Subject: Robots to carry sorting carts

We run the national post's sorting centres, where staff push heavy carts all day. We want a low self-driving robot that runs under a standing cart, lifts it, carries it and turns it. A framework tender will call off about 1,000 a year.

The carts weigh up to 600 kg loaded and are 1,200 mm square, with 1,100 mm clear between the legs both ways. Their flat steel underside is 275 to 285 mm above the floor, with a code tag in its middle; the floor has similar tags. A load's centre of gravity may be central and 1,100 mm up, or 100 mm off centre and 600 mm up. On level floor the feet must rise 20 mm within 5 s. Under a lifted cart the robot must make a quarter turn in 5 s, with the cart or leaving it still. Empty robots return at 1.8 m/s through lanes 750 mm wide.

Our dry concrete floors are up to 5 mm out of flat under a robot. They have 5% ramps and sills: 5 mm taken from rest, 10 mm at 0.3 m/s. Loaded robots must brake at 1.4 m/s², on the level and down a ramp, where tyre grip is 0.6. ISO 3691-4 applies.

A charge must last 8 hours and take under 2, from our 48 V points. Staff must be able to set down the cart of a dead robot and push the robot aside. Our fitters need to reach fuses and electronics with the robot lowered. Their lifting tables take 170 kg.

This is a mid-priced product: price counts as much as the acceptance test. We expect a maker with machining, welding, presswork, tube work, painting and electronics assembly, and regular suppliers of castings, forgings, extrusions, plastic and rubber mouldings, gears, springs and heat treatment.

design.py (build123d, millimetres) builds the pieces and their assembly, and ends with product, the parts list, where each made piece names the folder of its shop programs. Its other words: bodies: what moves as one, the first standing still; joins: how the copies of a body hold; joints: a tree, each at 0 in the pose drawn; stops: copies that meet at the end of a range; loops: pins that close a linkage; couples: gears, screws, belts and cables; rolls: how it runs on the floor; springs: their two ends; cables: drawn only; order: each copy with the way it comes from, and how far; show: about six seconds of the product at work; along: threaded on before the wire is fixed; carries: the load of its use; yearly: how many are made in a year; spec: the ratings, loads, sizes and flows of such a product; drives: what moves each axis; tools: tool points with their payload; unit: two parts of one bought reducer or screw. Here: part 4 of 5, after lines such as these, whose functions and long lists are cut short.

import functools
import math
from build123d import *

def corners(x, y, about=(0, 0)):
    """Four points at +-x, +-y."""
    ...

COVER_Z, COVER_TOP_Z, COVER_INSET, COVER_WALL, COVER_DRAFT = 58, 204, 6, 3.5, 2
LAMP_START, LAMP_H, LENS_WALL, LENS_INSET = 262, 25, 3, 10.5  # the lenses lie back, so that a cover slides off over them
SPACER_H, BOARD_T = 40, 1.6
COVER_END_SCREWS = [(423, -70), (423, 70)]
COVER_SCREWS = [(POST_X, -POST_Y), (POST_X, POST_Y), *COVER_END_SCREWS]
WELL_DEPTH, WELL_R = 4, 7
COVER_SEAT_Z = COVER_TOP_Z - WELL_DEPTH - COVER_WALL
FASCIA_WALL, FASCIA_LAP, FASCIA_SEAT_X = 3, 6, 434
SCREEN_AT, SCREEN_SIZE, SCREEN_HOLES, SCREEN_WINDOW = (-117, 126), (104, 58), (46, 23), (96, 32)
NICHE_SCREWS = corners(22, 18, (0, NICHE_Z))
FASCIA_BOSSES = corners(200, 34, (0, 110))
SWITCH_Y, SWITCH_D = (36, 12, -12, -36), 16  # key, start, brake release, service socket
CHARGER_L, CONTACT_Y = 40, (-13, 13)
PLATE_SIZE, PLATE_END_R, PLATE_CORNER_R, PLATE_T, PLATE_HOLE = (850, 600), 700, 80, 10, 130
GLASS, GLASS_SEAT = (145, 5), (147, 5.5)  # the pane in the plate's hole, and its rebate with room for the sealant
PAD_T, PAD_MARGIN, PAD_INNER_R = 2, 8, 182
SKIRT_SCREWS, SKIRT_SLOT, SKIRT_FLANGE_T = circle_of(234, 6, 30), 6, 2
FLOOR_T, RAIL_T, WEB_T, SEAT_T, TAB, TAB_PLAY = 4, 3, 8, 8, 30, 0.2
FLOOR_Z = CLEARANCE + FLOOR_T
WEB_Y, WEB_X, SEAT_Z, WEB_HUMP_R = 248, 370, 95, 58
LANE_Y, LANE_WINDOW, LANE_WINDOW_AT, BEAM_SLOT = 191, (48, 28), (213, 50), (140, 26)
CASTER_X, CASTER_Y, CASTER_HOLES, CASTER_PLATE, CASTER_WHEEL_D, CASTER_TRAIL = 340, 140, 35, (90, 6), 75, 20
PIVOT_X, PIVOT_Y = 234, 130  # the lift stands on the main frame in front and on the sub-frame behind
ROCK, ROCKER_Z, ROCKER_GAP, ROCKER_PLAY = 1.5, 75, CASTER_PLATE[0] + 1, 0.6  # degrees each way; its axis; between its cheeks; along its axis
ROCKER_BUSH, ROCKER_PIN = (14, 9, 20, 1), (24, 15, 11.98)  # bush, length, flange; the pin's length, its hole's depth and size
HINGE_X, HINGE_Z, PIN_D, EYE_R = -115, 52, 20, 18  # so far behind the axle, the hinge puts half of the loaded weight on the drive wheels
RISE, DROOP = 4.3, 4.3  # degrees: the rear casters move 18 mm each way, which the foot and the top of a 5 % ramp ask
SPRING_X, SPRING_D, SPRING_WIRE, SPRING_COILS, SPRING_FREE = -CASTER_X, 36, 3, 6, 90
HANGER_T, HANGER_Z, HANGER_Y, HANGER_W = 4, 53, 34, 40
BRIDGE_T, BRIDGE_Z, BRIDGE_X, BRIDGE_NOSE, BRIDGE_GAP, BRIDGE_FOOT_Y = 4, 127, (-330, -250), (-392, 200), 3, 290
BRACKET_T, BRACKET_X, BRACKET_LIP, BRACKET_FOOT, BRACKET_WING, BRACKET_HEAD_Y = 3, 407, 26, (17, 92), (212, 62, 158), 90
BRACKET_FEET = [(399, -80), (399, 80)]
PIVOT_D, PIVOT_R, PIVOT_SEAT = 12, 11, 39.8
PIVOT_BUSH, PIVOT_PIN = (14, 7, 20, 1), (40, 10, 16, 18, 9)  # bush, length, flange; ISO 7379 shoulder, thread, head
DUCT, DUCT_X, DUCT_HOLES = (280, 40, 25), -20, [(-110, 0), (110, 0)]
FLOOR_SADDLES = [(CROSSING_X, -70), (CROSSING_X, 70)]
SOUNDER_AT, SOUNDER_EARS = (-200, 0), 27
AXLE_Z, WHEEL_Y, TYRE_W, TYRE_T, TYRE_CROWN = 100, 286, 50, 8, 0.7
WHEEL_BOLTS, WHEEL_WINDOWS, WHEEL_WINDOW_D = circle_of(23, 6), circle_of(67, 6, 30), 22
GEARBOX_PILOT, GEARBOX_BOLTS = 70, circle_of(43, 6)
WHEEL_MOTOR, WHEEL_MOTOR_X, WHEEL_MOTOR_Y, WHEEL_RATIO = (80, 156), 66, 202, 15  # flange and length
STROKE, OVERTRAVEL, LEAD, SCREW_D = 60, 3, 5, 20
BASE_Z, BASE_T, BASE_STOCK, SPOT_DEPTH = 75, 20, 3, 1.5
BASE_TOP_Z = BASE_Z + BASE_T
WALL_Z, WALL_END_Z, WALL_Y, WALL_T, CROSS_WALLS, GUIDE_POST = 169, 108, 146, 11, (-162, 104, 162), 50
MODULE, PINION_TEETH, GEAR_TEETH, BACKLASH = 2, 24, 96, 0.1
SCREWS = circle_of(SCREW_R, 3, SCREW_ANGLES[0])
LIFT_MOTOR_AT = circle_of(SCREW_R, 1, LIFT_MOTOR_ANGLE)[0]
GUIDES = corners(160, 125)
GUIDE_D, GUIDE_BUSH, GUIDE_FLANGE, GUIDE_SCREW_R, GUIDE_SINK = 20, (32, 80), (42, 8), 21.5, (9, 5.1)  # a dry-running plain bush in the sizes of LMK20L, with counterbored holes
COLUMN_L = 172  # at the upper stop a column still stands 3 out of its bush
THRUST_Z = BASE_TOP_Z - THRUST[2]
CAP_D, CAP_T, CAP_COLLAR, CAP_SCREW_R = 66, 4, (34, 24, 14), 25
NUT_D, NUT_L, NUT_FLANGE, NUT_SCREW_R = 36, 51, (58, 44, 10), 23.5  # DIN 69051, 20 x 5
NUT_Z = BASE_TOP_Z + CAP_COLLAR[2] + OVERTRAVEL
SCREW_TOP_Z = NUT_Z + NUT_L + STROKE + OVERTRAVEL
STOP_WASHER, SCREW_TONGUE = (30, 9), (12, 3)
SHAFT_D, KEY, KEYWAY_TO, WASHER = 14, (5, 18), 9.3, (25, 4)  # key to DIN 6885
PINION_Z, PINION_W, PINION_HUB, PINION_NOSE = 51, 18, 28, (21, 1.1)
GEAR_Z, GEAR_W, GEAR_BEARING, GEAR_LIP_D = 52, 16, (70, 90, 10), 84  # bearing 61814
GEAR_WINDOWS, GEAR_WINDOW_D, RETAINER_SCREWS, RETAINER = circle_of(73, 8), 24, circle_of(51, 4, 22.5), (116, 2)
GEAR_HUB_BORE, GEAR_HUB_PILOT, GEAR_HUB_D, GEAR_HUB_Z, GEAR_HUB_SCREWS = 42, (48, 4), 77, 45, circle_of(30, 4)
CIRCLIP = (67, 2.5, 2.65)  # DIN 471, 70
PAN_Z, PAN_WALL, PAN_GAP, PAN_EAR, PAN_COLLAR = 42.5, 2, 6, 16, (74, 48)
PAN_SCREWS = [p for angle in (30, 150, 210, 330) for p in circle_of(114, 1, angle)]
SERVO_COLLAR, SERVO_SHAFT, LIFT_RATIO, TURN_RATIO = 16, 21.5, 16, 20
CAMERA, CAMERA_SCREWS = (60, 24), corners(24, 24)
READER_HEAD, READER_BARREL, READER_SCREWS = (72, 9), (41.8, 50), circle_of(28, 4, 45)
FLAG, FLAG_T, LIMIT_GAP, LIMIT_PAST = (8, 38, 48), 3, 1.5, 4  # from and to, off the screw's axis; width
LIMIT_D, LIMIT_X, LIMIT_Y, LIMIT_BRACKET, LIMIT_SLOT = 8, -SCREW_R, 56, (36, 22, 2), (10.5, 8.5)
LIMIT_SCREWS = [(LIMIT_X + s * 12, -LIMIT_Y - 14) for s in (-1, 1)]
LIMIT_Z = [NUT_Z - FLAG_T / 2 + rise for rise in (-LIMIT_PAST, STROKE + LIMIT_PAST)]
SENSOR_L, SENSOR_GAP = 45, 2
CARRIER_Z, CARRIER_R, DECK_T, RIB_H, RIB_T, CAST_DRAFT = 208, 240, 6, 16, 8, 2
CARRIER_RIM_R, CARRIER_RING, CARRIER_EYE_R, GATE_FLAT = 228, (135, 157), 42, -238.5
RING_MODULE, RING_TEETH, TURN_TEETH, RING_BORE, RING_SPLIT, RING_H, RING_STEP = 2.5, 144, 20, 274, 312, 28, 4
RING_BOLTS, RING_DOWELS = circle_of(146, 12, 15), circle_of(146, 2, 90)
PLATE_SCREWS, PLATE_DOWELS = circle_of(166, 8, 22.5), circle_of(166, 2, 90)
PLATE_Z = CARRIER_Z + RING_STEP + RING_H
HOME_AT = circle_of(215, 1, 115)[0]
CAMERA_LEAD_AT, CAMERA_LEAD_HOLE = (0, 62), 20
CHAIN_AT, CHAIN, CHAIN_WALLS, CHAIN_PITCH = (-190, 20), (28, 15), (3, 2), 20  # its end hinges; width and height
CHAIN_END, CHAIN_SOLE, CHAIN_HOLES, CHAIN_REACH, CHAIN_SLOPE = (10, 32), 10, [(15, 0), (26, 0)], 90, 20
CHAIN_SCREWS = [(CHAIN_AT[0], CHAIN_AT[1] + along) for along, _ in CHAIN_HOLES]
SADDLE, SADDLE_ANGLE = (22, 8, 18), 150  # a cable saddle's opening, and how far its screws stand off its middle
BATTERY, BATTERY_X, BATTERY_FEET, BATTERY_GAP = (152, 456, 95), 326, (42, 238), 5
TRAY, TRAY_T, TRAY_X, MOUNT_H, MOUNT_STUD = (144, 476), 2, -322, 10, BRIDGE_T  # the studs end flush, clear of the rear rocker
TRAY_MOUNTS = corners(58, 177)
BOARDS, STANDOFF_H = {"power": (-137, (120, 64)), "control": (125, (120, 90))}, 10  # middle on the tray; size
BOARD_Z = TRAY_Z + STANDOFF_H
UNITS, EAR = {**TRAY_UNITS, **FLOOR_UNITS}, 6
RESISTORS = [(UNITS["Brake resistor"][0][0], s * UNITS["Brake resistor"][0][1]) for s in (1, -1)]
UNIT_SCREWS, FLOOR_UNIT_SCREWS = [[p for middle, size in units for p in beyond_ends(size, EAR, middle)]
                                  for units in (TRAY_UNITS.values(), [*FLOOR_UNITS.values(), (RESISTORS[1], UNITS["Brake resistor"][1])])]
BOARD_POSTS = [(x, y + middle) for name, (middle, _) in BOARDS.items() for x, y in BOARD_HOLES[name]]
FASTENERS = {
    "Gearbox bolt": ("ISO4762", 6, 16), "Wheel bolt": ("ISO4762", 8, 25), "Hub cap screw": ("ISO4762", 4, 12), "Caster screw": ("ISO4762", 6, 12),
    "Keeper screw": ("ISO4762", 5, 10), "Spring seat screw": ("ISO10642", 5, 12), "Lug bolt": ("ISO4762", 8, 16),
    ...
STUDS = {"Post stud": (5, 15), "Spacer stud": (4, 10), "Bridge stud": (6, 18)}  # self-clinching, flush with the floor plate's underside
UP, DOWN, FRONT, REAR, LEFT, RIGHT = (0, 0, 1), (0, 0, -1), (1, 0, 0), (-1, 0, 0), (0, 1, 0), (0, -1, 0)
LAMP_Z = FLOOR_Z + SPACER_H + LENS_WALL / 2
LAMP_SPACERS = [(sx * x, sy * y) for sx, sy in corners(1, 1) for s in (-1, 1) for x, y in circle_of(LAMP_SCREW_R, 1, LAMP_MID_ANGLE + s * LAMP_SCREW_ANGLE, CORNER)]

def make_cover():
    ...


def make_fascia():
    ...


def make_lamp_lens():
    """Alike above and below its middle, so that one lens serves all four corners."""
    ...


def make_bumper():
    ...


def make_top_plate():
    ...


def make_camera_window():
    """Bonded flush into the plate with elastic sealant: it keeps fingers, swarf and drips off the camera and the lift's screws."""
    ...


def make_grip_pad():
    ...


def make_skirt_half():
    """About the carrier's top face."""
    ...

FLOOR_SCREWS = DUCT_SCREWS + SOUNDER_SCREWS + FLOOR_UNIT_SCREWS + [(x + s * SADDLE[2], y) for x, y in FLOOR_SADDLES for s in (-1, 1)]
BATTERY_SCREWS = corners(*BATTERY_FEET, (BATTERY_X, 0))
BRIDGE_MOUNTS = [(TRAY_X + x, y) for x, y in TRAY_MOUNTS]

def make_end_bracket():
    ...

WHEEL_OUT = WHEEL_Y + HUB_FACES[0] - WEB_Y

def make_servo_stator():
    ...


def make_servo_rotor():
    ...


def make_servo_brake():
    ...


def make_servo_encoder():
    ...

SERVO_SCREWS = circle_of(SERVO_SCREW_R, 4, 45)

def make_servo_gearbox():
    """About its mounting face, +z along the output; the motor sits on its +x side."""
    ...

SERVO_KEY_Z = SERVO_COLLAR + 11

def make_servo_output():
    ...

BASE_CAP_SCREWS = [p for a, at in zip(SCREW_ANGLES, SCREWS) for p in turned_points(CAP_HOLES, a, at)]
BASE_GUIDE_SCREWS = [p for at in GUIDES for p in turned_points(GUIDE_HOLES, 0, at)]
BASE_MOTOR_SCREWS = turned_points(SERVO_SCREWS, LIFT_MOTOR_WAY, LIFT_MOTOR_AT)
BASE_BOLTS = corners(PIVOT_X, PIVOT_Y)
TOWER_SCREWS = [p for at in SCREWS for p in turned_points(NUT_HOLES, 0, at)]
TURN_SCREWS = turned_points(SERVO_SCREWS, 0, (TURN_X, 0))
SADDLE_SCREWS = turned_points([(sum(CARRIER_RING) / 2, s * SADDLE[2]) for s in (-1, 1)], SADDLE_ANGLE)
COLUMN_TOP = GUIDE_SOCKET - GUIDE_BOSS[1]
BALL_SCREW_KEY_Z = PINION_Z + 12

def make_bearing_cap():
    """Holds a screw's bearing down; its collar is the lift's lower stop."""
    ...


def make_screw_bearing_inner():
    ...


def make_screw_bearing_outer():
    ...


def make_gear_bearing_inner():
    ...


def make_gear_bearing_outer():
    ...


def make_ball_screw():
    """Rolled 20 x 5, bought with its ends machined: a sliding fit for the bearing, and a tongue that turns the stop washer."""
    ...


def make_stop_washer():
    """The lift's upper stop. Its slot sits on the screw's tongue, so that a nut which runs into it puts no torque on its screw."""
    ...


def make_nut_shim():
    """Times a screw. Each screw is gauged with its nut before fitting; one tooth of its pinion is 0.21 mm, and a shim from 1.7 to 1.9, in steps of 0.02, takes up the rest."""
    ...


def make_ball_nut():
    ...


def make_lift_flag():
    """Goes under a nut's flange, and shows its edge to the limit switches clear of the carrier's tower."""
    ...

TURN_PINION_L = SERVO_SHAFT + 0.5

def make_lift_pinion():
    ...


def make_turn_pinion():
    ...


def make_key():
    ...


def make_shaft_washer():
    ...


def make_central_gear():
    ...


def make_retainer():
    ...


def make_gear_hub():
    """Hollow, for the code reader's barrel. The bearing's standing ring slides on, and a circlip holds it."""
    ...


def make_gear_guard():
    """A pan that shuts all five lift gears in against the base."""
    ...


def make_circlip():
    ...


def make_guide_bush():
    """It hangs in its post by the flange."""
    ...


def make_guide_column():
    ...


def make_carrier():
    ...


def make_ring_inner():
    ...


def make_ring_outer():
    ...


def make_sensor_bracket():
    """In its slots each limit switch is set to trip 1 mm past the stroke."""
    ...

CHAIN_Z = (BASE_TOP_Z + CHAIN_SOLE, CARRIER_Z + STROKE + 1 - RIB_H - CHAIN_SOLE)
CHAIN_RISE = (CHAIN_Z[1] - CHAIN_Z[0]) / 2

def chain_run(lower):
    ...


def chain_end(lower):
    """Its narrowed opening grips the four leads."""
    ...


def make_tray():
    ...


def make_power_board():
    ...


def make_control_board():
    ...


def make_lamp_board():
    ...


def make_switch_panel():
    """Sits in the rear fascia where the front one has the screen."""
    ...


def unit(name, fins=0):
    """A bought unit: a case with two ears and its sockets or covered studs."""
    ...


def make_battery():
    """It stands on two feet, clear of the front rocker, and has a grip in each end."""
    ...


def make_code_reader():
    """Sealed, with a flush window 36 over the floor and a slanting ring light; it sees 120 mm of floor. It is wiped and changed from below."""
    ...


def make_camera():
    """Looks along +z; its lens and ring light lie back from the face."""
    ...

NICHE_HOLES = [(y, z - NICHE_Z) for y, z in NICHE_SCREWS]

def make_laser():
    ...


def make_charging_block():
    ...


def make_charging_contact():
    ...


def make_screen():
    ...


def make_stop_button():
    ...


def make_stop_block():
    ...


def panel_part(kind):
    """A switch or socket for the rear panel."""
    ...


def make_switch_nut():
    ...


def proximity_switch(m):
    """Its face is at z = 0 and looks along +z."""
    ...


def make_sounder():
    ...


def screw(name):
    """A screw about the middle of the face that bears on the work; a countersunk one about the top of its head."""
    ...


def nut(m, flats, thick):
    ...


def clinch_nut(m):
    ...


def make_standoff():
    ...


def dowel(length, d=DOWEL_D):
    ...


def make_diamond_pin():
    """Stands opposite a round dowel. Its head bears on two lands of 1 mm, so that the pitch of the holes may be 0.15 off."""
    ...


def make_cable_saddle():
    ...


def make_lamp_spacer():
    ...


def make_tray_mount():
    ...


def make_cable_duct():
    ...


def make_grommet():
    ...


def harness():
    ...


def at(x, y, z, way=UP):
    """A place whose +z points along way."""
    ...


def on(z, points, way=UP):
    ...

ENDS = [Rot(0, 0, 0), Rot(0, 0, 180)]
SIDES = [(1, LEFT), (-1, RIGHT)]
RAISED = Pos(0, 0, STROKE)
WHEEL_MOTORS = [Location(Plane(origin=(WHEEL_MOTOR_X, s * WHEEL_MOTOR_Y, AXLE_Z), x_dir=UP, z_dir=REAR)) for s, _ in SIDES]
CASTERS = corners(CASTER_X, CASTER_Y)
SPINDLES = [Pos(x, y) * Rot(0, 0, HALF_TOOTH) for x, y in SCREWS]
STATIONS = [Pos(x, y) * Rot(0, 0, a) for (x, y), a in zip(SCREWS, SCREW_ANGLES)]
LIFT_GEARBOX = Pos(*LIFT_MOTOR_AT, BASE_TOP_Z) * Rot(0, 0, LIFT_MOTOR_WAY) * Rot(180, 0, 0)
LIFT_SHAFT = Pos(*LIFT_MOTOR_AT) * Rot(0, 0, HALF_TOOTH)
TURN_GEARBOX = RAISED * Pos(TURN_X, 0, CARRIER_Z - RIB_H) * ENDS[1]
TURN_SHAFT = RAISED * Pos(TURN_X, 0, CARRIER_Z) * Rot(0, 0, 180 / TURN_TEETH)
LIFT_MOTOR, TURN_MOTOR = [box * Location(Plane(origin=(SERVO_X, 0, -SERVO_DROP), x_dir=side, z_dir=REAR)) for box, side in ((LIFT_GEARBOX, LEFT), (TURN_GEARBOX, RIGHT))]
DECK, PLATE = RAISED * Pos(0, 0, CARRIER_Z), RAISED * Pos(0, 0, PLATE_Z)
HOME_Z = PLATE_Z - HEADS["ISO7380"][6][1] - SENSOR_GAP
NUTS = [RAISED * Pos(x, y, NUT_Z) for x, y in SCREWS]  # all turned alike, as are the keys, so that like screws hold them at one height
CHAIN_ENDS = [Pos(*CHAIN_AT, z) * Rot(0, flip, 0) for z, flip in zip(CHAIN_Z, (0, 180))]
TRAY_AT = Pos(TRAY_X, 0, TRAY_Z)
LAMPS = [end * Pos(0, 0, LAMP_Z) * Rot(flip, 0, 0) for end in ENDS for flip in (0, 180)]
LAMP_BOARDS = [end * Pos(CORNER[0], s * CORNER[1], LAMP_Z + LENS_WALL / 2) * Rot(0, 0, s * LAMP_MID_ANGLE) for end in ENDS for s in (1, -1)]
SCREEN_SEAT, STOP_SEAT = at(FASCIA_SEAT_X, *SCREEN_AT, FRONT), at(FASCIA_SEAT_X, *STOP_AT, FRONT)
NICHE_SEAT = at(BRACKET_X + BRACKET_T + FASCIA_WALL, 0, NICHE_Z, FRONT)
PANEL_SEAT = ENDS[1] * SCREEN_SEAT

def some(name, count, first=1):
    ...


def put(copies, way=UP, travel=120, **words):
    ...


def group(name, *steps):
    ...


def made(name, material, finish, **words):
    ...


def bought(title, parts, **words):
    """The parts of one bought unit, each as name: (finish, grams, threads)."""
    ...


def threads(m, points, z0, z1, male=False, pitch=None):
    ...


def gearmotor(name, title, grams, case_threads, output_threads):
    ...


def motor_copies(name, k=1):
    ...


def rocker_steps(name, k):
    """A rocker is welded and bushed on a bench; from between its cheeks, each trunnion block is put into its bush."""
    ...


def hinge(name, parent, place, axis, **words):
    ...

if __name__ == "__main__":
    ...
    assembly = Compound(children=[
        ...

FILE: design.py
        *[place * make_screw_bearing_outer() for place in on(THRUST_Z, SCREWS)],  # Screw bearing outer
        *[place * make_screw_bearing_inner() for place in on(THRUST_Z, SCREWS)],  # Screw bearing inner
        *[place * Pos(0, 0, BASE_TOP_Z) * make_bearing_cap() for place in STATIONS],  # Bearing cap
        *[place * screw("Bearing cap screw") for place in on(BASE_TOP_Z + CAP_T, BASE_CAP_SCREWS)],  # Bearing cap screw
        *[place * make_guide_bush() for place in on(WALL_Z, GUIDES)],  # Guide bush
        *[place * screw("Guide screw") for place in on(WALL_Z + GUIDE_FLANGE[1] - GUIDE_SINK[1], BASE_GUIDE_SCREWS)],  # Guide screw
        *[place * make_ball_screw() for place in SPINDLES],  # Ball screw
        *[place * make_ball_nut() for place in NUTS],  # Ball nut
        *[place * Pos(0, 0, NUT_FLANGE[2]) * make_nut_shim() for place in NUTS],  # Nut shim
        NUTS[0] * make_lift_flag(),  # Lift flag-1
        *[RAISED * at(x, y, NUT_Z - (FLAG_T if x < 0 and y < 0 else 0), DOWN) * screw("Nut screw") for x, y in TOWER_SCREWS],  # Nut screw
        *[place * Pos(0, 0, PINION_Z) * make_lift_pinion() for place in SPINDLES + [LIFT_SHAFT]],  # Lift pinion
        *[place * Pos(0, 0, BALL_SCREW_KEY_Z) * make_key() for place in SPINDLES],  # Key
        LIFT_SHAFT * Pos(0, 0, BASE_TOP_Z - SERVO_KEY_Z) * make_key(),  # Key-4
        TURN_SHAFT * Pos(0, 0, SERVO_KEY_Z - SERVO_COLLAR) * make_key(),  # Key-5
        *[place * make_shaft_washer() for place in on(PINION_Z, SCREWS + [LIFT_MOTOR_AT], DOWN) + [TURN_SHAFT * Pos(0, 0, TURN_PINION_L)]],  # Shaft washer
        *[place * Pos(0, 0, WASHER[1]) * screw("Shaft screw") for place in on(PINION_Z, SCREWS, DOWN) + [TURN_SHAFT * Pos(0, 0, TURN_PINION_L)]],  # Shaft screw
        *[place * Pos(0, 0, SCREW_TOP_Z) * make_stop_washer() for place in SPINDLES],  # Stop washer
        *[place * screw("Stop screw") for place in on(SCREW_TOP_Z + STOP_WASHER[1], SCREWS)],  # Stop screw
        at(*LIFT_MOTOR_AT, PINION_Z - WASHER[1], DOWN) * screw("Lift pinion screw"),  # Lift pinion screw-1
        Location() * make_gear_hub(),  # Gear hub-1
        *[place * screw("Gear hub screw") for place in on(BASE_TOP_Z - 6, GEAR_HUB_SCREWS)],  # Gear hub screw
        Pos(0, 0, GEAR_Z) * make_gear_bearing_inner(),  # Gear bearing inner-1
        Pos(0, 0, GEAR_Z) * make_gear_bearing_outer(),  # Gear bearing outer-1
        Pos(0, 0, GEAR_Z - CIRCLIP[1]) * make_circlip(),  # Circlip-1
        Pos(0, 0, GEAR_Z) * make_central_gear(),  # Central gear-1
        Pos(0, 0, GEAR_Z - RETAINER[1]) * make_retainer(),  # Retainer-1
        *[place * screw("Retainer screw") for place in on(GEAR_Z - RETAINER[1], RETAINER_SCREWS, DOWN)],  # Retainer screw
        LIFT_GEARBOX * make_servo_gearbox(),  # Lift gearbox-1
        LIFT_SHAFT * at(0, 0, THRUST_Z + SERVO_COLLAR, DOWN) * make_servo_output(),  # Lift gearbox output-1
        LIFT_MOTOR * make_servo_stator(),  # Lift motor stator-1
        LIFT_MOTOR * make_servo_rotor(),  # Lift motor rotor-1
        LIFT_MOTOR * make_servo_brake(),  # Lift motor brake-1
        LIFT_MOTOR * make_servo_encoder(),  # Lift motor encoder-1
        *[place * screw("Lift motor screw") for place in on(BASE_Z, BASE_MOTOR_SCREWS, DOWN)],  # Lift motor screw
        Location() * make_gear_guard(),  # Gear guard-1
        *[place * screw("Pan screw") for place in on(BASE_Z - PAN_WALL, PAN_SCREWS, DOWN)],  # Pan screw
        Pos(0, 0, GEAR_HUB_Z) * make_code_reader(),  # Code reader-1
        *[place * screw("Reader screw") for place in on(GEAR_HUB_Z - READER_HEAD[1] / 2, READER_SCREWS, DOWN)],  # Reader screw
        Location() * make_sensor_bracket(),  # Sensor bracket-1
        *[place * screw("Sensor bracket screw") for place in on(BASE_TOP_Z + LIMIT_BRACKET[2], LIMIT_SCREWS)],  # Sensor bracket screw
        *[at(LIMIT_X, -FLAG[1] - LIMIT_GAP, z, LEFT) * proximity_switch(LIMIT_D) for z in LIMIT_Z],  # Limit switch
        *[at(LIMIT_X, y, z, way) * nut(LIMIT_D, 13, 4) for y, way in ((-LIMIT_Y, LEFT), (-LIMIT_Y - LIMIT_BRACKET[2], RIGHT)) for z in LIMIT_Z],  # Limit nut
        CHAIN_ENDS[0] * Rot(0, 0, 90) * chain_end(True),  # Chain foot-1
        CHAIN_ENDS[0] * Rot(0, 0, -90) * chain_run(True),  # Lower chain run-1
        CHAIN_ENDS[1] * Rot(0, 0, -90) * chain_run(False),  # Upper chain run-1
        CHAIN_ENDS[1] * Rot(0, 0, 90) * chain_end(False),  # Chain head-1
        *[place * screw("Chain screw") for place in on(BASE_Z, CHAIN_SCREWS, DOWN)],  # Chain screw
        *[DECK * place * screw("Chain head screw") for place in on(0, CHAIN_SCREWS)],  # Chain head screw

        DECK * make_carrier(),  # Carrier-1
        DECK * Pos(*CAMERA_LEAD_AT) * make_grommet(),  # Grommet-1
        DECK * Pos(0, 0, CAMERA[1] / 2) * make_camera(),  # Camera-1
        *[DECK * place * screw("Camera screw") for place in on(CAMERA[1], CAMERA_SCREWS)],  # Camera screw
        RAISED * at(*HOME_AT, HOME_Z) * proximity_switch(12),  # Proximity switch-1
        DECK * Pos(*HOME_AT) * nut(12, 18, 6),  # Sensor nut-1
        *[place * make_cable_saddle() for place in [DECK * Rot(0, 0, SADDLE_ANGLE) * at(sum(CARRIER_RING) / 2, 0, 1 - RIB_H, DOWN) * Rot(0, 0, 90), *on(FLOOR_Z, FLOOR_SADDLES)]],  # Cable saddle
        *[DECK * place * screw("Saddle screw") for place in on(-1 - RIB_H, SADDLE_SCREWS, DOWN)],  # Saddle screw
        *[DECK * place * make_guide_column() for place in on(COLUMN_TOP - COLUMN_L, GUIDES)],  # Guide column
        *[DECK * place * screw("Column screw") for place in on(0, GUIDES)],  # Column screw
        TURN_GEARBOX * make_servo_gearbox(),  # Turn gearbox-1
        TURN_SHAFT * Pos(0, 0, -SERVO_COLLAR) * make_servo_output(),  # Turn gearbox output-1
        TURN_MOTOR * make_servo_stator(),  # Turn motor stator-1
        TURN_MOTOR * make_servo_rotor(),  # Turn motor rotor-1
        TURN_MOTOR * make_servo_brake(),  # Turn motor brake-1
        TURN_MOTOR * make_servo_encoder(),  # Turn motor encoder-1
        *[DECK * place * screw("Turn motor screw") for place in on(-5.5, TURN_SCREWS)],  # Turn motor screw
        TURN_SHAFT * make_turn_pinion(),  # Turn pinion-1
        DECK * make_ring_inner(),  # Slewing ring inner-1
        DECK * make_ring_outer(),  # Slewing ring outer-1
        *[DECK * place * screw("Ring bolt") for place in on(RING_H - 6.5, RING_BOLTS)],  # Ring bolt
        *[place * Pos(*points[0], -8) * dowel(16) for place, points in ((DECK, RING_DOWELS), (PLATE, PLATE_DOWELS))],  # Ring dowel
        *[place * Pos(*points[1], -8) * make_diamond_pin() for place, points in ((DECK, RING_DOWELS), (PLATE, PLATE_DOWELS))],  # Diamond pin
        *[DECK * end * make_skirt_half() for end in ENDS],  # Skirt half
        *[DECK * place * screw("Skirt screw") for place in on(SKIRT_FLANGE_T, SKIRT_SCREWS)],  # Skirt screw
        PLATE * make_top_plate(),  # Top plate-1
        PLATE * Pos(0, 0, PLATE_T - GLASS_SEAT[1]) * make_camera_window(),  # Camera window-1
        *[PLATE * place * screw("Plate screw") for place in on(PLATE_T, PLATE_SCREWS)],  # Plate screw
        PLATE * at(*HOME_AT, 0, DOWN) * screw("Home target"),  # Home target-1
        *[PLATE * end * Pos(0, 0, PLATE_T + PAD_T / 2) * Rot(flip, 0, 0) * Pos(0, 0, -PAD_T / 2) * make_grip_pad() for end in ENDS for flip in (0, 180)],  # Grip pad

        Pos(BATTERY_X, 0, SEAT_Z + SEAT_T) * make_battery(),  # Battery-1
        *[place * screw("Battery screw") for place in on(SEAT_Z + SEAT_T + 3, BATTERY_SCREWS)],  # Battery screw
        *[place * make_tray_mount() for place in on(BRIDGE_Z + BRIDGE_T, BRIDGE_MOUNTS)],  # Tray mount
        TRAY_AT * make_tray(),  # Tray-1
        *[TRAY_AT * place * screw("Tray screw") for place in on(TRAY_T, TRAY_MOUNTS)],  # Tray screw
        *[TRAY_AT * place * clinch_nut(4) for place in on(0, UNIT_SCREWS, DOWN)],  # Tray nut
        *[TRAY_AT * place * make_standoff() for place in on(0, BOARD_POSTS)],  # Standoff
        *[TRAY_AT * Pos(*UNITS[name][0], TRAY_T) * unit(name, 5) for name in ["Right drive"]],  # Right drive
        *[TRAY_AT * Pos(*UNITS[name][0], TRAY_T) * unit(name, 5) for name in ["Left drive"]],  # Left drive
        TRAY_AT * Pos(*UNITS["Computer"][0], TRAY_T) * unit("Computer", 4),  # Computer-1
        TRAY_AT * Pos(*UNITS["Safety controller"][0], TRAY_T) * unit("Safety controller"),  # Safety controller-1
        TRAY_AT * Pos(*UNITS["Converter"][0], TRAY_T) * unit("Converter"),  # Converter-1
        *[TRAY_AT * place * screw("Unit screw") for place in on(TRAY_T + 2, UNIT_SCREWS)],  # Unit screw
        Pos(TRAY_X, BOARDS["power"][0], BOARD_Z) * make_power_board(),  # Power board-1

        Pos(TRAY_X, BOARDS["control"][0], BOARD_Z) * make_control_board(),  # Control board-1
        *[TRAY_AT * place * screw("Board screw") for place in on(STANDOFF_H + BOARD_T, BOARD_POSTS)],  # Board screw
        Pos(*SOUNDER_AT, FLOOR_Z) * make_sounder(),  # Sounder-1
        Pos(*UNITS["Contactor"][0], FLOOR_Z) * unit("Contactor"),  # Contactor-1
        Pos(*UNITS["Fuse box"][0], FLOOR_Z) * unit("Fuse box"),  # Fuse box-1
        Pos(*UNITS["Charge contactor"][0], FLOOR_Z) * unit("Charge contactor"),  # Charge contactor-1
        Pos(*UNITS["Reserve battery"][0], FLOOR_Z) * unit("Reserve battery"),  # Reserve battery-1
        *[place * unit("Brake resistor", 4) for place in on(FLOOR_Z, RESISTORS)],  # Brake resistor
        *[Pos(DUCT_X, s * LANE_Y, FLOOR_Z) * make_cable_duct() for s, _ in SIDES],  # Cable duct
        *[place * screw("Floor screw") for place in on(FLOOR_Z + 2, FLOOR_SCREWS)],  # Floor screw

        *[end * make_end_bracket() for end in ENDS],  # End bracket
        *[end * place * clinch_nut(5) for end in ENDS for place in on(COVER_SEAT_Z - BRACKET_T, COVER_END_SCREWS, DOWN)],  # Bracket nut
        *[end * place * screw("Foot screw") for end in ENDS for place in on(FLOOR_Z + BRACKET_T, BRACKET_FEET)],  # Foot screw
        *[end * make_fascia() for end in ENDS],  # Fascia
        *[end * at(BRACKET_X, y, z, REAR) * screw("Fascia screw") for end in ENDS for y, z in FASCIA_BOSSES],  # Fascia screw
        *[end * at(BRACKET_X, y, z, REAR) * screw("Niche screw") for end in ENDS for y, z in NICHE_SCREWS],  # Niche screw
        *[end * at(FASCIA_SEAT_X - FASCIA_WALL, y, z, REAR) * screw("Panel screw") for end in ENDS for y, z in corners(*SCREEN_HOLES, SCREEN_AT)],  # Panel screw
        *[end * STOP_SEAT * make_stop_button() for end in ENDS],  # Stop button
        *[end * STOP_SEAT * make_stop_block() for end in ENDS],  # Stop contact block
        NICHE_SEAT * make_laser(),  # Laser scanner-1
        SCREEN_SEAT * make_screen(),  # Screen-1
        ENDS[1] * NICHE_SEAT * make_charging_block(),  # Charging block-1
        *[ENDS[1] * NICHE_SEAT * Pos(0, y, CHARGER_L - 2) * make_charging_contact() for y in CONTACT_Y],  # Charging contact
        PANEL_SEAT * make_switch_panel(),  # Switch panel-1
        PANEL_SEAT * Pos(SWITCH_Y[0], 0, FASCIA_WALL) * panel_part("key"),  # Key switch-1
        PANEL_SEAT * Pos(SWITCH_Y[1], 0, FASCIA_WALL) * panel_part("button"),  # Start button-1
        PANEL_SEAT * Pos(SWITCH_Y[2], 0, FASCIA_WALL) * panel_part("knob"),  # Release switch-1
        PANEL_SEAT * Pos(SWITCH_Y[3], 0, FASCIA_WALL) * panel_part("socket"),  # Service socket-1
        *[PANEL_SEAT * at(y, 0, 0, DOWN) * make_switch_nut() for y in SWITCH_Y],  # Switch nut
        *[place * make_lamp_spacer() for place in on(FLOOR_Z, LAMP_SPACERS)],  # Lamp spacer
        *[place * make_lamp_lens() for place in LAMPS],  # Lamp lens
        *[place * make_lamp_board() for place in LAMP_BOARDS],  # Lamp board
        *[place * screw("Lamp screw") for place in on(LAMP_Z + LENS_WALL / 2 + BOARD_T, LAMP_SPACERS)],  # Lamp screw
        *[end * make_bumper() for end in ENDS],  # Bumper
        *[end * make_cover() for end in ENDS],  # Cover
        *[end * place * screw("Cover screw") for end in ENDS for place in on(COVER_TOP_Z - WELL_DEPTH, COVER_SCREWS)],  # Cover screw
    ])

S235, S355, ALU, CHASSIS, ORANGE = "mild steel S235", "structural steel S355", "aluminium 6061-T6", "#26282b paint", "#f79412 plastic"
AXIS = [(0, 0)]
SERVO_THREADS = (threads(5, SERVO_SCREWS, 0, -12), threads(5, AXIS, SERVO_COLLAR + SERVO_SHAFT, SERVO_COLLAR + SERVO_SHAFT - 14))
SERVO_GRAMS = (1000, 350, 800, 250, 400, 100)
NAMES = ("left", "right")
ROCKER_NAMES = ("front", "rear")
CASTER_NAMES = ("front left", "front right", "rear left", "rear right")
STUD_COPIES = some("Post stud", 4) + some("Spacer stud", 8) + some("Bridge stud", 4)
PIVOT_BUSHES = some("Pivot bush", 4) + some("Float bush", 4)
CHAIN_COPIES = ["Chain foot-1", "Lower chain run-1", "Upper chain run-1", "Chain head-1"]

product = {
    "name": "Latent lifting AGV, 600 kg",
    "yearly": 1000,
    "pieces": {
        **made("Floor plate", S235, CHASSIS), **made("Side web", S355, CHASSIS), **made("Hinge lug", S355, CHASSIS), **made("Front beam", S355, CHASSIS),
        **made("Rear beam", S355, CHASSIS), **made("Front seat", S355, CHASSIS), **made("Bumper rail", S235, CHASSIS), **made("Bridge", S235, CHASSIS),
        **made("Rear seat", S355, CHASSIS), **made("Arm", S355, CHASSIS), **made("Spring hanger", S235, CHASSIS), **made("Upright", S235, "zinc steel"),
        **made("Pivot lug", S355, "zinc steel"), **made("Stop pad", "rubber NBR", "black rubber"), **made("Lift flag", "steel DC01", "zinc steel"),
        **made("Float bush", "phosphor bronze", "bronze"), **made("Stop washer", "steel C45", "blackened steel"), **made("Nut shim", "steel DC01", "blackened steel"),
        **made("Cover post", ALU, "aluminium"), **made("End bracket", "steel DC01", CHASSIS), **made("Hinge pin", "case-hardening steel 16MnCr5", "steel"),
        **made("Gear guard", "PP", "#17181c plastic"), **made("Keeper", S235, "zinc steel"), **made("Spring seat", ALU, "aluminium"), **made("Spring", "spring steel", "blackened steel"),
        **made("Wheel core", "cast iron", CHASSIS), **made("Tyre", "TPU", "#1c1c1e plastic"), **made("Hub cap", "ABS", "#17181c plastic"),
        **made("Lift base", "aluminium A356", "aluminium"), **made("Bearing cap", ALU, "aluminium"), **made("Gear hub", ALU, "aluminium"),
        **made("Lift pinion", "case-hardening steel 16MnCr5", "blackened steel"), **made("Turn pinion", "case-hardening steel 16MnCr5", "blackened steel"),
        **made("Central gear", "alloy steel 42CrMo4", "blackened steel"), **made("Retainer", S235, "zinc steel"),
        **made("Guide column", "hardened shaft steel", "chrome"), **made("Carrier", "aluminium A356", CHASSIS), **made("Sensor bracket", "steel DC01", "zinc steel"),
        **made("Skirt half", "ABS", "#17181c plastic"), **made("Top plate", ALU, "#3c3e3f paint"), **made("Grip pad", "rubber NBR", "#3c3e3f rubber"),
        **made("Cover", "PC-ABS", ORANGE), **made("Fascia", "ABS", "#17181c plastic"), **made("Lamp lens", "PC", "#c6d2ff plastic"),
        **made("Switch panel", "aluminium 5052-H32", CHASSIS), **made("Tray", "aluminium 5052-H32", "aluminium"),
        **made("Power board", "FR4", "green plastic"), **made("Control board", "FR4", "green plastic"), **made("Lamp board", "FR4", "white plastic"),
        **made("Rocker cheek", S355, CHASSIS), **made("Rocker pad", S355, CHASSIS), **made("Rocker tie", S355, CHASSIS), **made("Trunnion block", S355, "zinc steel"),
        **made("Front rib", S355, CHASSIS),
        **gearmotor("Wheel", "bevel planetary gearbox 15:1 with servo motor 48 V 750 W, 7.2 N m peak, 4 N m brake and encoder with a second, safe sin/cos output", (2100, 900, 1500, 550, 750, 200),
                    threads(6, GEARBOX_BOLTS, 0, -9.5), threads(8, WHEEL_BOLTS, WHEEL_OUT, WHEEL_OUT - 13)),
        **gearmotor("Lift", "bevel planetary gearbox 16:1 with servo motor 48 V 400 W, brake and encoder", SERVO_GRAMS, *SERVO_THREADS),
        **gearmotor("Turn", "bevel planetary gearbox 20:1 with servo motor 48 V 400 W, brake and encoder", SERVO_GRAMS, *SERVO_THREADS),
        **bought("ball screw 20 x 5 with flanged nut and wipers", {"Ball nut": ("steel", 330), "Ball screw": ("steel", 330, threads(8, AXIS, SCREW_TOP_Z + SCREW_TONGUE[1], SCREW_TOP_Z + SCREW_TONGUE[1] - 18) + threads(5, AXIS, PINION_Z + 0.5, PINION_Z + 14.5))}),
        **bought("angular-contact bearing 3202-2RS, 15 x 35 x 15.9", {"Screw bearing inner": ("steel", 25), "Screw bearing outer": ("steel", 45)}),
        **bought("ball bearing 61814-2RS, 70 x 90 x 10", {"Gear bearing inner": ("steel", 55), "Gear bearing outer": ("steel", 85)}),
        **bought("four-point slewing ring bearing, sealed, 144 teeth of module 2.5", {"Slewing ring inner": ("steel", 3700), "Slewing ring outer": ("steel", 5000, threads(8, PLATE_SCREWS, RING_STEP + RING_H, RING_STEP + RING_H - 18))}),
        **bought("twin-wheel swivel caster 75 mm, 400 kg", {"Caster plate": ("zinc steel", 400), "Caster fork": ("zinc steel", 560), "Caster wheel": ("#2a2a2c plastic", 480)}),
        **bought("linear plain bearing FJUMT-02-20, 20 x 32 x 80, square flange, two dry polymer liners", {"Guide bush": ("aluminium", 110)}),
        **bought("dry flanged bush 20 x 23 x 8.5, lined bronze", {"Hinge bush": ("bronze", 10)}),
        **bought("dry flanged bush 12 x 14 x 7, lined bronze", {"Pivot bush": ("bronze", 3)}),
        **bought("dry flanged bush 12 x 14 x 9, lined bronze", {"Rocker bush": ("bronze", 4)}),
        **bought("shoulder screw ISO 7379 12 x 40, M10, 12.9", {"Pivot pin": ("blackened steel", 60, threads(PIVOT_PIN[1], AXIS, 0, -PIVOT_PIN[2], True))}),
        **bought("slotted cable duct 40 x 25, cut to 280", {"Cable duct": ("grey plastic", 70)}, material="PVC"),
        **bought("cable saddle 22 x 8 for M4", {"Cable saddle": ("black plastic", 3)}, material="PA6"),
        **bought("drag chain, 22 x 11 inside, pitch 20, radius 37, with strain-relief ends",
                 {**dict.fromkeys(("Chain foot", "Chain head"), ("black plastic", 12, threads(4, CHAIN_HOLES, -CHAIN_SOLE, -4))), **dict.fromkeys(("Lower chain run", "Upper chain run"), ("black plastic", 20))}),
        **bought("diamond locating pin 6 x 16, hardened", {"Diamond pin": ("steel", 3)}),
        **bought("split grommet for a hole of 20 in a wall of 6", {"Grommet": ("black rubber", 3)}, material="rubber EPDM"),
        **bought("rubber mount 15 x 10, M4 x 4 stud and thread", {"Tray mount": ("black rubber", 6, threads(4, AXIS, 0, -MOUNT_STUD, True) + threads(4, AXIS, MOUNT_H, MOUNT_H - 5))}),
        **bought("hexagon spacer M4 x 40, tapped at both ends", {"Lamp spacer": ("brass", 12, threads(4, AXIS, 0, 8) + threads(4, AXIS, SPACER_H, SPACER_H - 8))}),
        **bought("countersunk end washer GN 184, 25 x 4 for M5", {"Shaft washer": ("blackened steel", 14)}),
        **bought("parallel key DIN 6885 A 5 x 5 x 18", {"Key": ("steel", 3)}),
        **bought("circlip DIN 471 70 x 2.5", {"Circlip": ("blackened steel", 22)}, material="spring steel", flexible=True),
        **bought("safety edge switch strip 32 x 14, self-adhesive, 24 V", {"Bumper": ("#141416 rubber", 420)}, material="rubber EPDM"),
        **bought("LiFePO4 battery 48 V 24 Ah with protection board, thermistors, 80 A fuse, latching 120 A plug and 10 A service inlet", {"Battery": ("#2d3f5c paint", 12000)}),
        **bought("LiFePO4 reserve battery 24 V 1.5 Ah with protection board, thermistor, fuse and charger for 48 V", {"Reserve battery": ("#2d3f5c paint", 380)}),
        **{piece: entry for side in ("Right", "Left") for piece, entry in bought(
            f"dual servo drive 48 V 2 x 20 A, 2 x 60 A peak, 24 V inlet for logic and brakes, CAN, wired quick stop, two-channel safe torque off and safe brake control, chopper, limit and release inputs, {side.lower()}",
            {f"{side} drive": ("aluminium", 520)}).items()},
        **bought("aluminium-cased brake resistor 2 ohm, 5 kJ a pulse", {"Brake resistor": ("aluminium", 130)}),
        **bought("fuse box 58 V with M6 studs, minus bar and bolt-down fuses 2 x 40 A, 30 A, 7.5 A and 2 A", {"Fuse box": ("black plastic", 280)}),
        **bought("navigation computer 24 V 15 W with wireless module and inertial unit", {"Computer": ("#4a4f57 paint", 420)}),
        **bought("two-channel safety controller 24 V 5 W, PL d, with speed monitor for two encoders (stop ramp, limited speed, direction)", {"Safety controller": ("yellow plastic", 160)}),
        **bought("DC converter 48 V to 24 V 120 W with five outputs, each fused at 2 A", {"Converter": ("aluminium", 140)}),
        **bought("DC contactor 80 V 150 A with mirror contact and M6 studs, coil 24 V", {"Contactor": ("black plastic", 300)}),
        **bought("DC contactor 80 V 50 A with auxiliary contact, coil 24 V", {"Charge contactor": ("black plastic", 150)}),
        **bought("toughened glass disc 145 x 5, anti-reflective, edges ground", {"Camera window": ("clear", 206)}, material="glass"),
        **bought("code camera with ring light 24 V 3 W", {"Camera": ("#33363b paint", 140)}),
        **bought("floor code reader with ring light, IP65, 24 V 3 W", {"Code reader": ("#33363b paint", 180)}),
        **bought("laser scanner 24 V 4 W", {"Laser scanner": ("#2b2e36 plastic", 170, threads(4, NICHE_HOLES, 0, 9))}),
        **bought("display 4.3 inch 24 V 2 W", {"Screen": ("#eef0f2 plastic", 120, threads(3, corners(*SCREEN_HOLES), 0, 5))}),
        **bought("charging contact block 60 V 30 A", {"Charging block": ("black plastic", 200, threads(4, NICHE_HOLES, 0, 9)), "Charging contact": ("copper", 42)}),
        **bought("emergency stop button 22 mm, mushroom 40", {"Stop button": ("red plastic", 25, threads(22, AXIS, 0, -14, True, 1))}),
        **bought("contact block 3 NC with ring nut M22 x 1", {"Stop contact block": ("black plastic", 20, threads(22, AXIS, -FASCIA_WALL, -16, False, 1))}),
        **{piece: entry for name, title, finish in (("Key switch", "key switch 16 mm 48 V, 1 NO and 1 NC", "chrome"), ("Start button", "push button 16 mm 24 V", "green plastic"),
                                                    ("Release switch", "selector switch 16 mm 24 V, three poles: wheels, off, lift; springs back to off from both sides", "black plastic"),
                                                    ("Service socket", "charging socket 16 mm 60 V 10 A, shrouded", "chrome"))
           for piece, entry in bought(title, {name: (finish, 20, threads(SWITCH_D, AXIS, 0, -11, True, 1))}).items()},
        **bought("knurled ring nut M16 x 1", {"Switch nut": ("zinc steel", 3, threads(SWITCH_D, AXIS, 0, 4, False, 1))}),
        **bought("inductive proximity switch M12 x 1, range 4 mm, 24 V", {"Proximity switch": ("chrome", 25, threads(12, AXIS, 0, 6 - SENSOR_L, True))}),
        **bought("inductive proximity switch M8 x 1, range 3 mm, normally closed, 24 V", {"Limit switch": ("chrome", 12, threads(LIMIT_D, AXIS, 0, 6 - SENSOR_L, True, 1))}),
        **bought("sounder 24 V 2 W", {"Sounder": ("black plastic", 35)}),
        **{name: {"bought": f"{standard} {'' if standard == 'TAPPING' else 'M'}{m}x{length}"} for name, (standard, m, length) in FASTENERS.items()},
        **{name: {"bought": f"STUD M{m}x{length}"} for name, (m, length) in STUDS.items()}, "Bridge nut": {"bought": "ISO4032 M6"}, "Bridge washer": {"bought": "ISO7089 M6"},
        "Sensor nut": {"bought": "ISO4035 M12x1"}, "Limit nut": {"bought": "ISO4035 M8x1"}, "Tray nut": {"bought": "CLINCH M4"}, "Bracket nut": {"bought": "CLINCH M5"},
        "Standoff": {"bought": f"STANDOFF M3x{STANDOFF_H}"}, "Base dowel": {"bought": "ISO2338 6x20"}, "Ring dowel": {"bought": "ISO2338 6x16"}, "Lug dowel": {"bought": "ISO2338 6x16"},
        "Rocker pin": {"bought": f"ISO2338 {PIVOT_D}x{ROCKER_PIN[0]}"},
    },
    "bodies": {
        "frame": ["Floor plate-1"],
        "sub-frame": ["Rear seat-1", "Arm-1", "Arm-2", "Spring hanger-1", "Spring seat-1", "Spring seat screw-1", *some("Hinge bush", 4), "Rear beam-1", *some("Pivot lug", 2, 3),
                      *some("Lug dowel", 2, 3), *some("Lug bolt", 4, 5), *some("Float bush", 4), *some("Trunnion block", 2, 3), *some("Rocker pin", 2, 3), *some("Trunnion screw, thread lock", 4, 5)],
        **{f"{name} rocker": [*[copy for piece in ("Rocker cheek", "Rocker tie", "Rocker pad", "Rocker bush", "Caster plate") for copy in some(piece, 2, 2 * k - 1)], *some("Caster screw", 8, 8 * k - 7)]
           for k, name in enumerate(ROCKER_NAMES, 1)},
        "platform": ["Lift base-1", *some("Upright", 4), *some("Pivot pin", 4), *some("Base dowel", 2), *some("Base bolt", 4), *some("Screw bearing outer", 3), *some("Bearing cap", 3),
                     *some("Bearing cap screw", 9), *some("Guide bush", 4), *some("Guide screw", 16), "Gear hub-1", *some("Gear hub screw", 4), "Gear bearing inner-1", "Circlip-1",
                     "Lift gearbox-1", "Lift motor stator-1", "Lift motor brake-1", "Lift motor encoder-1", *some("Lift motor screw", 4), "Code reader-1", *some("Reader screw", 4),
                     "Gear guard-1", *some("Pan screw", 4), "Sensor bracket-1", *some("Sensor bracket screw", 2), *some("Limit switch", 2), *some("Limit nut", 4), "Chain foot-1", *some("Chain screw", 2)],
        **{f"{name} swivel": [f"Caster fork-{k}"] for k, name in enumerate(CASTER_NAMES, 1)},
        **{f"{name} caster": [f"Caster wheel-{k}"] for k, name in enumerate(CASTER_NAMES, 1)},
        **{f"{name} wheel": [f"Wheel core-{k}", f"Tyre-{k}", f"Hub cap-{k}", f"Wheel gearbox output-{k}", *some("Wheel bolt", 6, 6 * k - 5), *some("Hub cap screw", 3, 3 * k - 2)] for k, name in enumerate(NAMES, 1)},
        **{f"{name} rotor": [f"Wheel motor rotor-{k}"] for k, name in enumerate(NAMES, 1)},
        **{f"screw {k}": [f"{name}-{k}" for name in ("Ball screw", "Screw bearing inner", "Lift pinion", "Key", "Shaft washer", "Shaft screw", "Stop washer", "Stop screw")] for k in (1, 2, 3)},
        "central gear": ["Central gear-1", "Gear bearing outer-1", "Retainer-1", *some("Retainer screw", 4)],
        "lift shaft": ["Lift gearbox output-1", "Lift pinion-4", "Key-4", "Shaft washer-4", "Lift pinion screw-1"],
        "lift rotor": ["Lift motor rotor-1"],
        "carrier": ["Carrier-1", *some("Ball nut", 3), *some("Nut shim", 3), *some("Nut screw", 12), *some("Guide column", 4), *some("Column screw", 4), "Turn gearbox-1", "Turn motor stator-1", "Turn motor brake-1",
                    "Turn motor encoder-1", *some("Turn motor screw", 4), "Slewing ring inner-1", *some("Ring bolt", 12), "Ring dowel-1", "Diamond pin-1", *some("Skirt half", 2), *some("Skirt screw", 6),
                    "Camera-1", *some("Camera screw", 4), "Proximity switch-1", "Sensor nut-1", "Lift flag-1", "Grommet-1", "Chain head-1", *some("Chain head screw", 2), "Cable saddle-1", *some("Saddle screw", 2)],
        "lower chain": ["Lower chain run-1"],
        "upper chain": ["Upper chain run-1"],
        "turntable": ["Top plate-1", "Camera window-1", "Slewing ring outer-1", *some("Plate screw", 8), "Ring dowel-2", "Diamond pin-2", "Home target-1", *some("Grip pad", 4)],
        "turn shaft": ["Turn gearbox output-1", "Turn pinion-1", "Key-5", "Shaft washer-5", "Shaft screw-4"],
        "turn rotor": ["Turn motor rotor-1"],
    },
    "joins": [
        # MAG fillet welds
        *[[copy, "Floor plate-1", "weld"] for copy in (*some("Side web", 2), *some("Hinge lug", 2), "Front beam-1", *some("Bumper rail", 2))],
        *[[copy, web, "weld"] for copy in ("Front beam-1", "Front seat-1") for web in some("Side web", 2)],
        ["Front seat-1", "Front beam-1", "weld"],
        *[[rib, copy, "weld"] for rib in some("Front rib", 3) for copy in ("Floor plate-1", "Front beam-1", "Front seat-1")],
        *[[copy, "Rear seat-1", "weld"] for copy in ("Arm-1", "Arm-2", "Rear beam-1", "Spring hanger-1")],
        *[[copy, "Rear beam-1", "weld"] for copy in ("Arm-1", "Arm-2")],
        *[[copy, cheek, "weld"] for k in (1, 3) for copy in some("Rocker tie", 2, k) + some("Rocker pad", 2, k) for cheek in some("Rocker cheek", 2, k)],
        *[[f"{piece}-{k}", f"{seat}-{k}", "press"] for piece, seat in (("Rocker bush", "Rocker cheek"), ("Rocker pin", "Trunnion block")) for k in (1, 2, 3, 4)],
        *[[copy, "Floor plate-1", "press"] for copy in STUD_COPIES],
        *[[bush, f"Pivot lug-{k // 2 + 1}", "press"] for k, bush in enumerate(PIVOT_BUSHES)],
        *[[f"Lug dowel-{k}", f"Pivot lug-{k}", "press"] for k in (1, 2, 3, 4)],
        *[[f"Stop pad-{k}", "Floor plate-1" if k < 3 else "Bridge-1", "glue"] for k in (1, 2, 3, 4)],
        ["Grommet-1", "Carrier-1", "snap"],
        *[[f"Hinge bush-{k}", f"Arm-{(k + 1) // 2}", "press"] for k in (1, 2, 3, 4)],
        *[[f"Tyre-{k}", f"Wheel core-{k}", "overmould"] for k in (1, 2)],
        *[[f"Screw bearing outer-{k}", "Lift base-1", "press"] for k in (1, 2, 3)],
        ["Gear bearing outer-1", "Central gear-1", "press"], ["Circlip-1", "Gear hub-1", "snap"],
        ["Base dowel-1", "Upright-1", "press"], ["Base dowel-2", "Upright-2", "press"],
        *[[f"{name}-{k}", seat, "press"] for name in ("Ring dowel", "Diamond pin") for k, seat in ((1, "Carrier-1"), (2, "Slewing ring outer-1"))],
        *[[copy, "Tray-1", "press"] for copy in some("Tray nut", len(UNIT_SCREWS)) + some("Standoff", 8)],
        *[[f"Bracket nut-{k}", f"End bracket-{(k + 1) // 2}", "press"] for k in (1, 2, 3, 4)],
        *[[copy, "Top plate-1", "glue"] for copy in ("Camera window-1", *some("Grip pad", 4))],
        *[[f"Bumper-{k}", f"Bumper rail-{k}", "glue"] for k in (1, 2)],
    ],
    "joints": [
        *[hinge(f"{name} wheel", "frame", (0, s * WHEEL_Y, AXLE_Z), LEFT) for name, (s, _) in zip(NAMES, SIDES)],
        *[hinge(f"{name} rotor", "frame", place.position, REAR) for name, place in zip(NAMES, WHEEL_MOTORS)],
        hinge("sub-frame", "frame", (HINGE_X, 0, HINGE_Z), LEFT, range=[-DROOP, RISE]),  # it rises over a bump and drops into a dip
        hinge("platform", "frame", (PIVOT_X, 0, HINGE_Z), LEFT),  # the lift bridges both frames, and pitches 1.1 degrees at most
        *[hinge(f"{name} rocker", parent, (s * CASTER_X, 0, ROCKER_Z), FRONT, range=[-ROCK, ROCK]) for name, parent, s in zip(ROCKER_NAMES, ("frame", "sub-frame"), (1, -1))],
        *[hinge(f"{name} swivel", "front rocker" if x > 0 else "rear rocker", (x, y, SEAT_Z - 15), UP) for name, (x, y) in zip(CASTER_NAMES, CASTERS)],
        *[hinge(f"{name} caster", f"{name} swivel", (x - CASTER_TRAIL, y, CASTER_WHEEL_D / 2), LEFT) for name, (x, y) in zip(CASTER_NAMES, CASTERS)],
        {"name": "lift", "type": "slide", "on": "platform", "moves": "carrier", "at": [0, 0, CARRIER_Z + STROKE], "axis": list(UP), "range": [-STROKE - OVERTRAVEL, OVERTRAVEL]},
        hinge("lower chain", "platform", (*CHAIN_AT, CHAIN_Z[0]), FRONT),
        hinge("upper chain", "lower chain", (CHAIN_AT[0], CHAIN_AT[1] - CHAIN_REACH, CHAIN_Z[0] + CHAIN_RISE), FRONT),
        *[hinge(f"screw {k}", "platform", (x, y, BASE_TOP_Z), UP) for k, (x, y) in enumerate(SCREWS, 1)],
        hinge("central gear", "platform", (0, 0, GEAR_Z), UP),
        hinge("lift shaft", "platform", (*LIFT_MOTOR_AT, BASE_TOP_Z), UP),
        hinge("lift rotor", "platform", LIFT_MOTOR.position, LIFT_MOTOR.z_axis.direction),
        hinge("turntable", "carrier", (0, 0, PLATE_Z + STROKE), UP),
        hinge("turn shaft", "carrier", TURN_SHAFT.position, UP),
        hinge("turn rotor", "carrier", TURN_MOTOR.position, TURN_MOTOR.z_axis.direction),
    ],
    "loops": [{"between": ["sub-frame", "platform"], "type": "slot", "at": [-PIVOT_X, 0, HINGE_Z], "axis": list(LEFT), "along": list(FRONT)},
              {"between": ["upper chain", "carrier"], "at": [*CHAIN_AT, CHAIN_Z[1]], "axis": list(FRONT)}],
    # The lift works from 0 to -60 by its encoder. 1 mm further a limit switch cuts its drive, and 2 mm after that come the stops.
    "stops": [
        {"joint": "lift", "at": OVERTRAVEL, "between": ["Ball nut-1", "Stop washer-1"]}, {"joint": "lift", "at": -STROKE - OVERTRAVEL, "between": ["Ball nut-1", "Bearing cap-1"]},
        {"joint": "sub-frame", "at": RISE, "between": ["Arm-1", "Stop pad-3"]}, {"joint": "sub-frame", "at": -DROOP, "between": ["Arm-1", "Stop pad-1"]},
        *[{"joint": f"{name} rocker", "at": s * ROCK, "between": [f"Rocker cheek-{2 * k}", f"{name.title()} seat-1"]} for k, name in enumerate(ROCKER_NAMES, 1) for s in (1, -1)],
    ],
    "couples": [
        *[{"follows": f"{name} rotor", "drive": f"{name} wheel", "ratio": s * WHEEL_RATIO, "between": [f"Wheel motor rotor-{k}", f"Wheel gearbox output-{k}"], "unit": True} for k, name, s in zip((1, 2), NAMES, (1, -1))],
        *[{"follows": f"screw {k}", "drive": "lift", "ratio": -360 / LEAD, "between": [f"Ball screw-{k}", f"Ball nut-{k}"], "unit": True} for k in (1, 2, 3)],
        {"follows": "central gear", "drive": "screw 1", "ratio": -PINION_TEETH / GEAR_TEETH, "between": ["Central gear-1", "Lift pinion-1"]},
        {"follows": "lift shaft", "drive": "central gear", "ratio": -GEAR_TEETH / PINION_TEETH, "between": ["Lift pinion-4", "Central gear-1"]},
        {"follows": "lift rotor", "drive": "lift shaft", "ratio": LIFT_RATIO, "between": ["Lift motor rotor-1", "Lift gearbox output-1"], "unit": True},
        {"follows": "turn shaft", "drive": "turntable", "ratio": -RING_TEETH / TURN_TEETH, "between": ["Turn pinion-1", "Slewing ring outer-1"]},
        {"follows": "turn rotor", "drive": "turn shaft", "ratio": TURN_RATIO, "between": ["Turn motor rotor-1", "Turn gearbox output-1"], "unit": True},
    ],
    # Wheel: 2.4 N m at 20 A, or 7.2 at 60 A, x 15 x 0.9. Lift: 1.27 N m x 16 x 2 pi / 5 mm x 0.75, held to what gears and bearings bear. Turntable: 1.27 N m x 144 x 0.85.
    "drives": [
        *[{"joint": f"{name} wheel", "by": [f"Wheel motor stator-{k}", f"Wheel motor rotor-{k}"], "rated": 32, "peak": 96, "speed": 1200, "brake": True} for k, name in enumerate(NAMES, 1)],
        {"joint": "lift", "by": ["Lift motor stator-1", "Lift motor rotor-1"], "rated": 12000, "peak": 19000, "speed": 15, "brake": True},
        {"joint": "turntable", "by": ["Turn motor stator-1", "Turn motor rotor-1"], "rated": 155, "peak": 300, "speed": 125, "brake": True},
    ],
    # Rated: 600 kg, centred up to 1100 over the floor or 100 off centre up to 600; ramps of 5 %; sills of 5 mm from rest and 10 mm at 0.3 m/s; braking at 1.6 m/s2 at most.
    # Loaded, the drive wheels carry 3550 N. The worst rated sill asks 1700 N of their 1920, at a friction of 0.53. The rear casters would lift at 2.56 m/s2, against 2.09 down the ramp;
    # at any load the tyres slide before that, down the ramp at about 1.35 m/s2 with a friction of 0.6, short of the 1.4 asked. Loaded it gathers speed at 0.5 m/s2, empty at 1.2.
    "tools": [{"on": "Top plate-1", "at": [0, 0, PLATE_Z + STROKE + PLATE_T + PAD_T], "payload_kg": 600}],
    "rolls": {"along": list(FRONT), "wheels": [*[[f"{name} wheel", f"Tyre-{k}"] for k, name in enumerate(NAMES, 1)], *[[f"{name} caster", f"Caster wheel-{k}"] for k, name in enumerate(CASTER_NAMES, 1)]]},
    "springs": [{"copy": "Spring-1", "from": ["sub-frame", [SPRING_X, 0, HANGER_Z + HANGER_T]], "to": ["frame", [SPRING_X, 0, BRIDGE_Z]]}],
    "carries": [{"on": some("Grip pad", 4), "newtons": 5900}],
    # 48 V, 24 Ah battery, 80 A fuse: 16 mm2 to the studs of contactor and fuse box; the key switch wakes it through the control board and its data lead.
    # 48 V drive rail, 46 A and 94 A for seconds: contactor, then a 40 A fuse and a 6 mm2 pair for each drive (27 A, 50 A for seconds). None of it crosses a board.
    #   The power board's relay precharges the rail (2 A fuse) before the contactor shuts, and is open otherwise. Each drive's chopper puts what the battery refuses into its own resistor (1.7 kW at 58 V).
    #   Right drive: right wheel and lift, with both limit switches. Left drive: left wheel and turntable. Each motor has one orange lead (three phases and the 24 V brake) and one green (encoder).
    # 48 V charging, 16 A: contact block, DC charge contactor, 30 A fuse, 4 mm2. The control board shuts it when it measures the dock's voltage, and won't drive off while its auxiliary contact
    #   is shut or the contacts are live. The dock also feeds the converter through a diode, so a flat robot wakes on it; the service socket charges the battery directly.
    # 24 V, 5 A from the converter (7.5 A fuse, power board), 4.1 A with everything on. Each of five outputs has its own 2 A fuse and its own pair:
    #   each drive 1.0 A (logic 0.2, wheel brake 0.5, lift or turn brake 0.3); computer 1.1 A (with camera, code reader, laser, screen); safety controller 0.6 A (with the contactor's coil);
    #   control board 0.4 A (lamps, sounder, home switch, charge contactor). No brake's current crosses the control board.
    # 24 V reserve, 1 A: through the third contact of each stop button and the key switch's contact that is shut only at off, to the release switch. While it is held, that opens both wheel brakes
    #   or the lift's; the drives short the windings, so a load sinks slowly. Its third pole tells the safety controller that it stands at off, and without that the robot won't start.
    # Stop circuit, yellow leads: both buttons, both bumpers, the laser, the start button and the safe output of each wheel's encoder go to the safety controller, and from there one lead
    #   to each drive with quick stop and two torque-off channels. It has the drives brake, and watches the wheels slow down. At standstill, or within 0.1 s of a wheel slowing too little, it drops
    #   both channels, which closes the brakes, and opens the contactor, whose mirror contact it checks at every start. Control board and CAN have no part in a stop.
    #   The laser looks ahead, so the robot reverses only to dock, and the safety controller holds it to 0.08 m/s. There a bumper drops both channels at once: 40 ms and 5 mm of its 6 mm of travel.
    # There is no fan: the drives' heat goes into the aluminium tray and the resistors' into the floor plate, and from there with the air through the wheel and caster openings.
    "cables": harness(),
    "order": [
        put("Floor plate-1"), put(STUD_COPIES, DOWN, 25), put(some("Side web", 2), UP, 150), put("Front beam-1", UP, 150), put(some("Hinge lug", 2), UP, 150), put(some("Front rib", 3), UP, 150), put("Front seat-1", UP, 150),
        put(some("Bumper rail", 2), UP, 150), put(some("Stop pad", 2)),
        rocker_steps("front", 1), put("@front rocker", FRONT, 200), put(some("Trunnion screw, thread lock", 4)),
        group("sub-frame", put("Rear seat-1"), put("Rear beam-1", DOWN), put("Arm-1", LEFT), put("Arm-2", RIGHT), put("Spring hanger-1", DOWN), put(["Hinge bush-1", "Hinge bush-3"], LEFT, 30),
              put(["Hinge bush-2", "Hinge bush-4"], RIGHT, 30), put("Spring seat-1"), put("Spring seat screw-1", DOWN),
              rocker_steps("rear", 2), put("@rear rocker", DOWN), put(some("Trunnion screw, thread lock", 4, 5))),
        put("@sub-frame", UP, 150), put("Hinge pin-1", RIGHT, 60), put("Hinge pin-2", LEFT, 60), put(some("Keeper", 2), REAR, 40),
        put(some("Keeper screw", 2), RIGHT, 30), put(some("Keeper screw", 2, 3), LEFT, 30),
        *[put([f"Caster plate-{k}", f"Caster fork-{k}", f"Caster wheel-{k}"], DOWN) for k in (1, 2, 3, 4)], put(some("Caster screw", 16), DOWN),
        *[step for k, (x, y) in enumerate(BASE_BOLTS, 1) for inward in [REAR if x > 0 else FRONT] for step in (
            group(f"pivot {k}", put(f"Pivot lug-{k}"), put(PIVOT_BUSHES[2 * k - 2], LEFT if x > 0 else RIGHT, 15), put(PIVOT_BUSHES[2 * k - 1], RIGHT if x > 0 else LEFT, 15),
                  put(f"Lug dowel-{k}", FRONT if x > 0 else REAR, 15), put(f"Upright-{k}", UP, 40), put(f"Pivot pin-{k}", RIGHT if y > 0 else LEFT, 70), *([put(f"Base dowel-{k}", UP, 20)] if x > 0 else [])),
            put(f"@pivot {k}", path=[[20 * inward[0], 0, 0], [0, 0, 120]]), put(some("Lug bolt", 2, 2 * k - 1), inward, 40))],
        put([*some("Cable duct", 2), *some("Cable saddle", 2, 2), "Sounder-1", "Contactor-1", "Fuse box-1", "Charge contactor-1", "Reserve battery-1", *some("Brake resistor", 2)]), put(some("Floor screw", len(FLOOR_SCREWS))),
        group("switch panel", put("Switch panel-1"), put(["Key switch-1", "Start button-1", "Release switch-1", "Service socket-1"], REAR), put(some("Switch nut", 4), FRONT)),

        *[step for k, out, back, panel, niche in ((1, FRONT, REAR, "Screen-1", ["Laser scanner-1"]), (2, REAR, FRONT, "@switch panel", ["Charging block-1", *some("Charging contact", 2)])) for step in (
            group(f"bracket {k}", put(f"End bracket-{k}"), put(some("Bracket nut", 2, 2 * k - 1), DOWN, 20)),
            group(f"end {k}", put(f"Fascia-{k}"), put(panel, out), put(some("Panel screw", 4, 4 * k - 3), back), put(f"Stop button-{k}", out), put(f"Stop contact block-{k}", back),
                  put(f"@bracket {k}", back), put(some("Fascia screw", 4, 4 * k - 3), back), put(niche, out), put(some("Niche screw", 4, 4 * k - 3), back)),
            put(f"@end {k}", path=[[8 * out[0], 0, 0], [0, 0, 250]]))],
        put(some("Foot screw", 4), UP, 200), put("Spring-1"),
        group("bridge", put("Bridge-1"), put("Spring seat-2", DOWN), put("Spring seat screw-2"), put(some("Tray mount", 4)), put(some("Stop pad", 2, 3), DOWN)),
        put("@bridge", UP, 200), put(some("Bridge washer", 4)), put(some("Bridge nut", 4)),
        *[step for k, (s, way) in enumerate(SIDES, 1) for step in (
            put(motor_copies("Wheel", k), path=[[0, -s * 12, 0], [0, -s * 23, 9], [0, 0, 130]]), put(some("Gearbox bolt", 6, 6 * k - 5), way, 80),
            group(f"wheel {k}", put(f"Wheel core-{k}"), put(f"Tyre-{k}", in_place="poured")),
            put(f"@wheel {k}", way, 80), put(some("Wheel bolt", 6, 6 * k - 5), way, 80))],
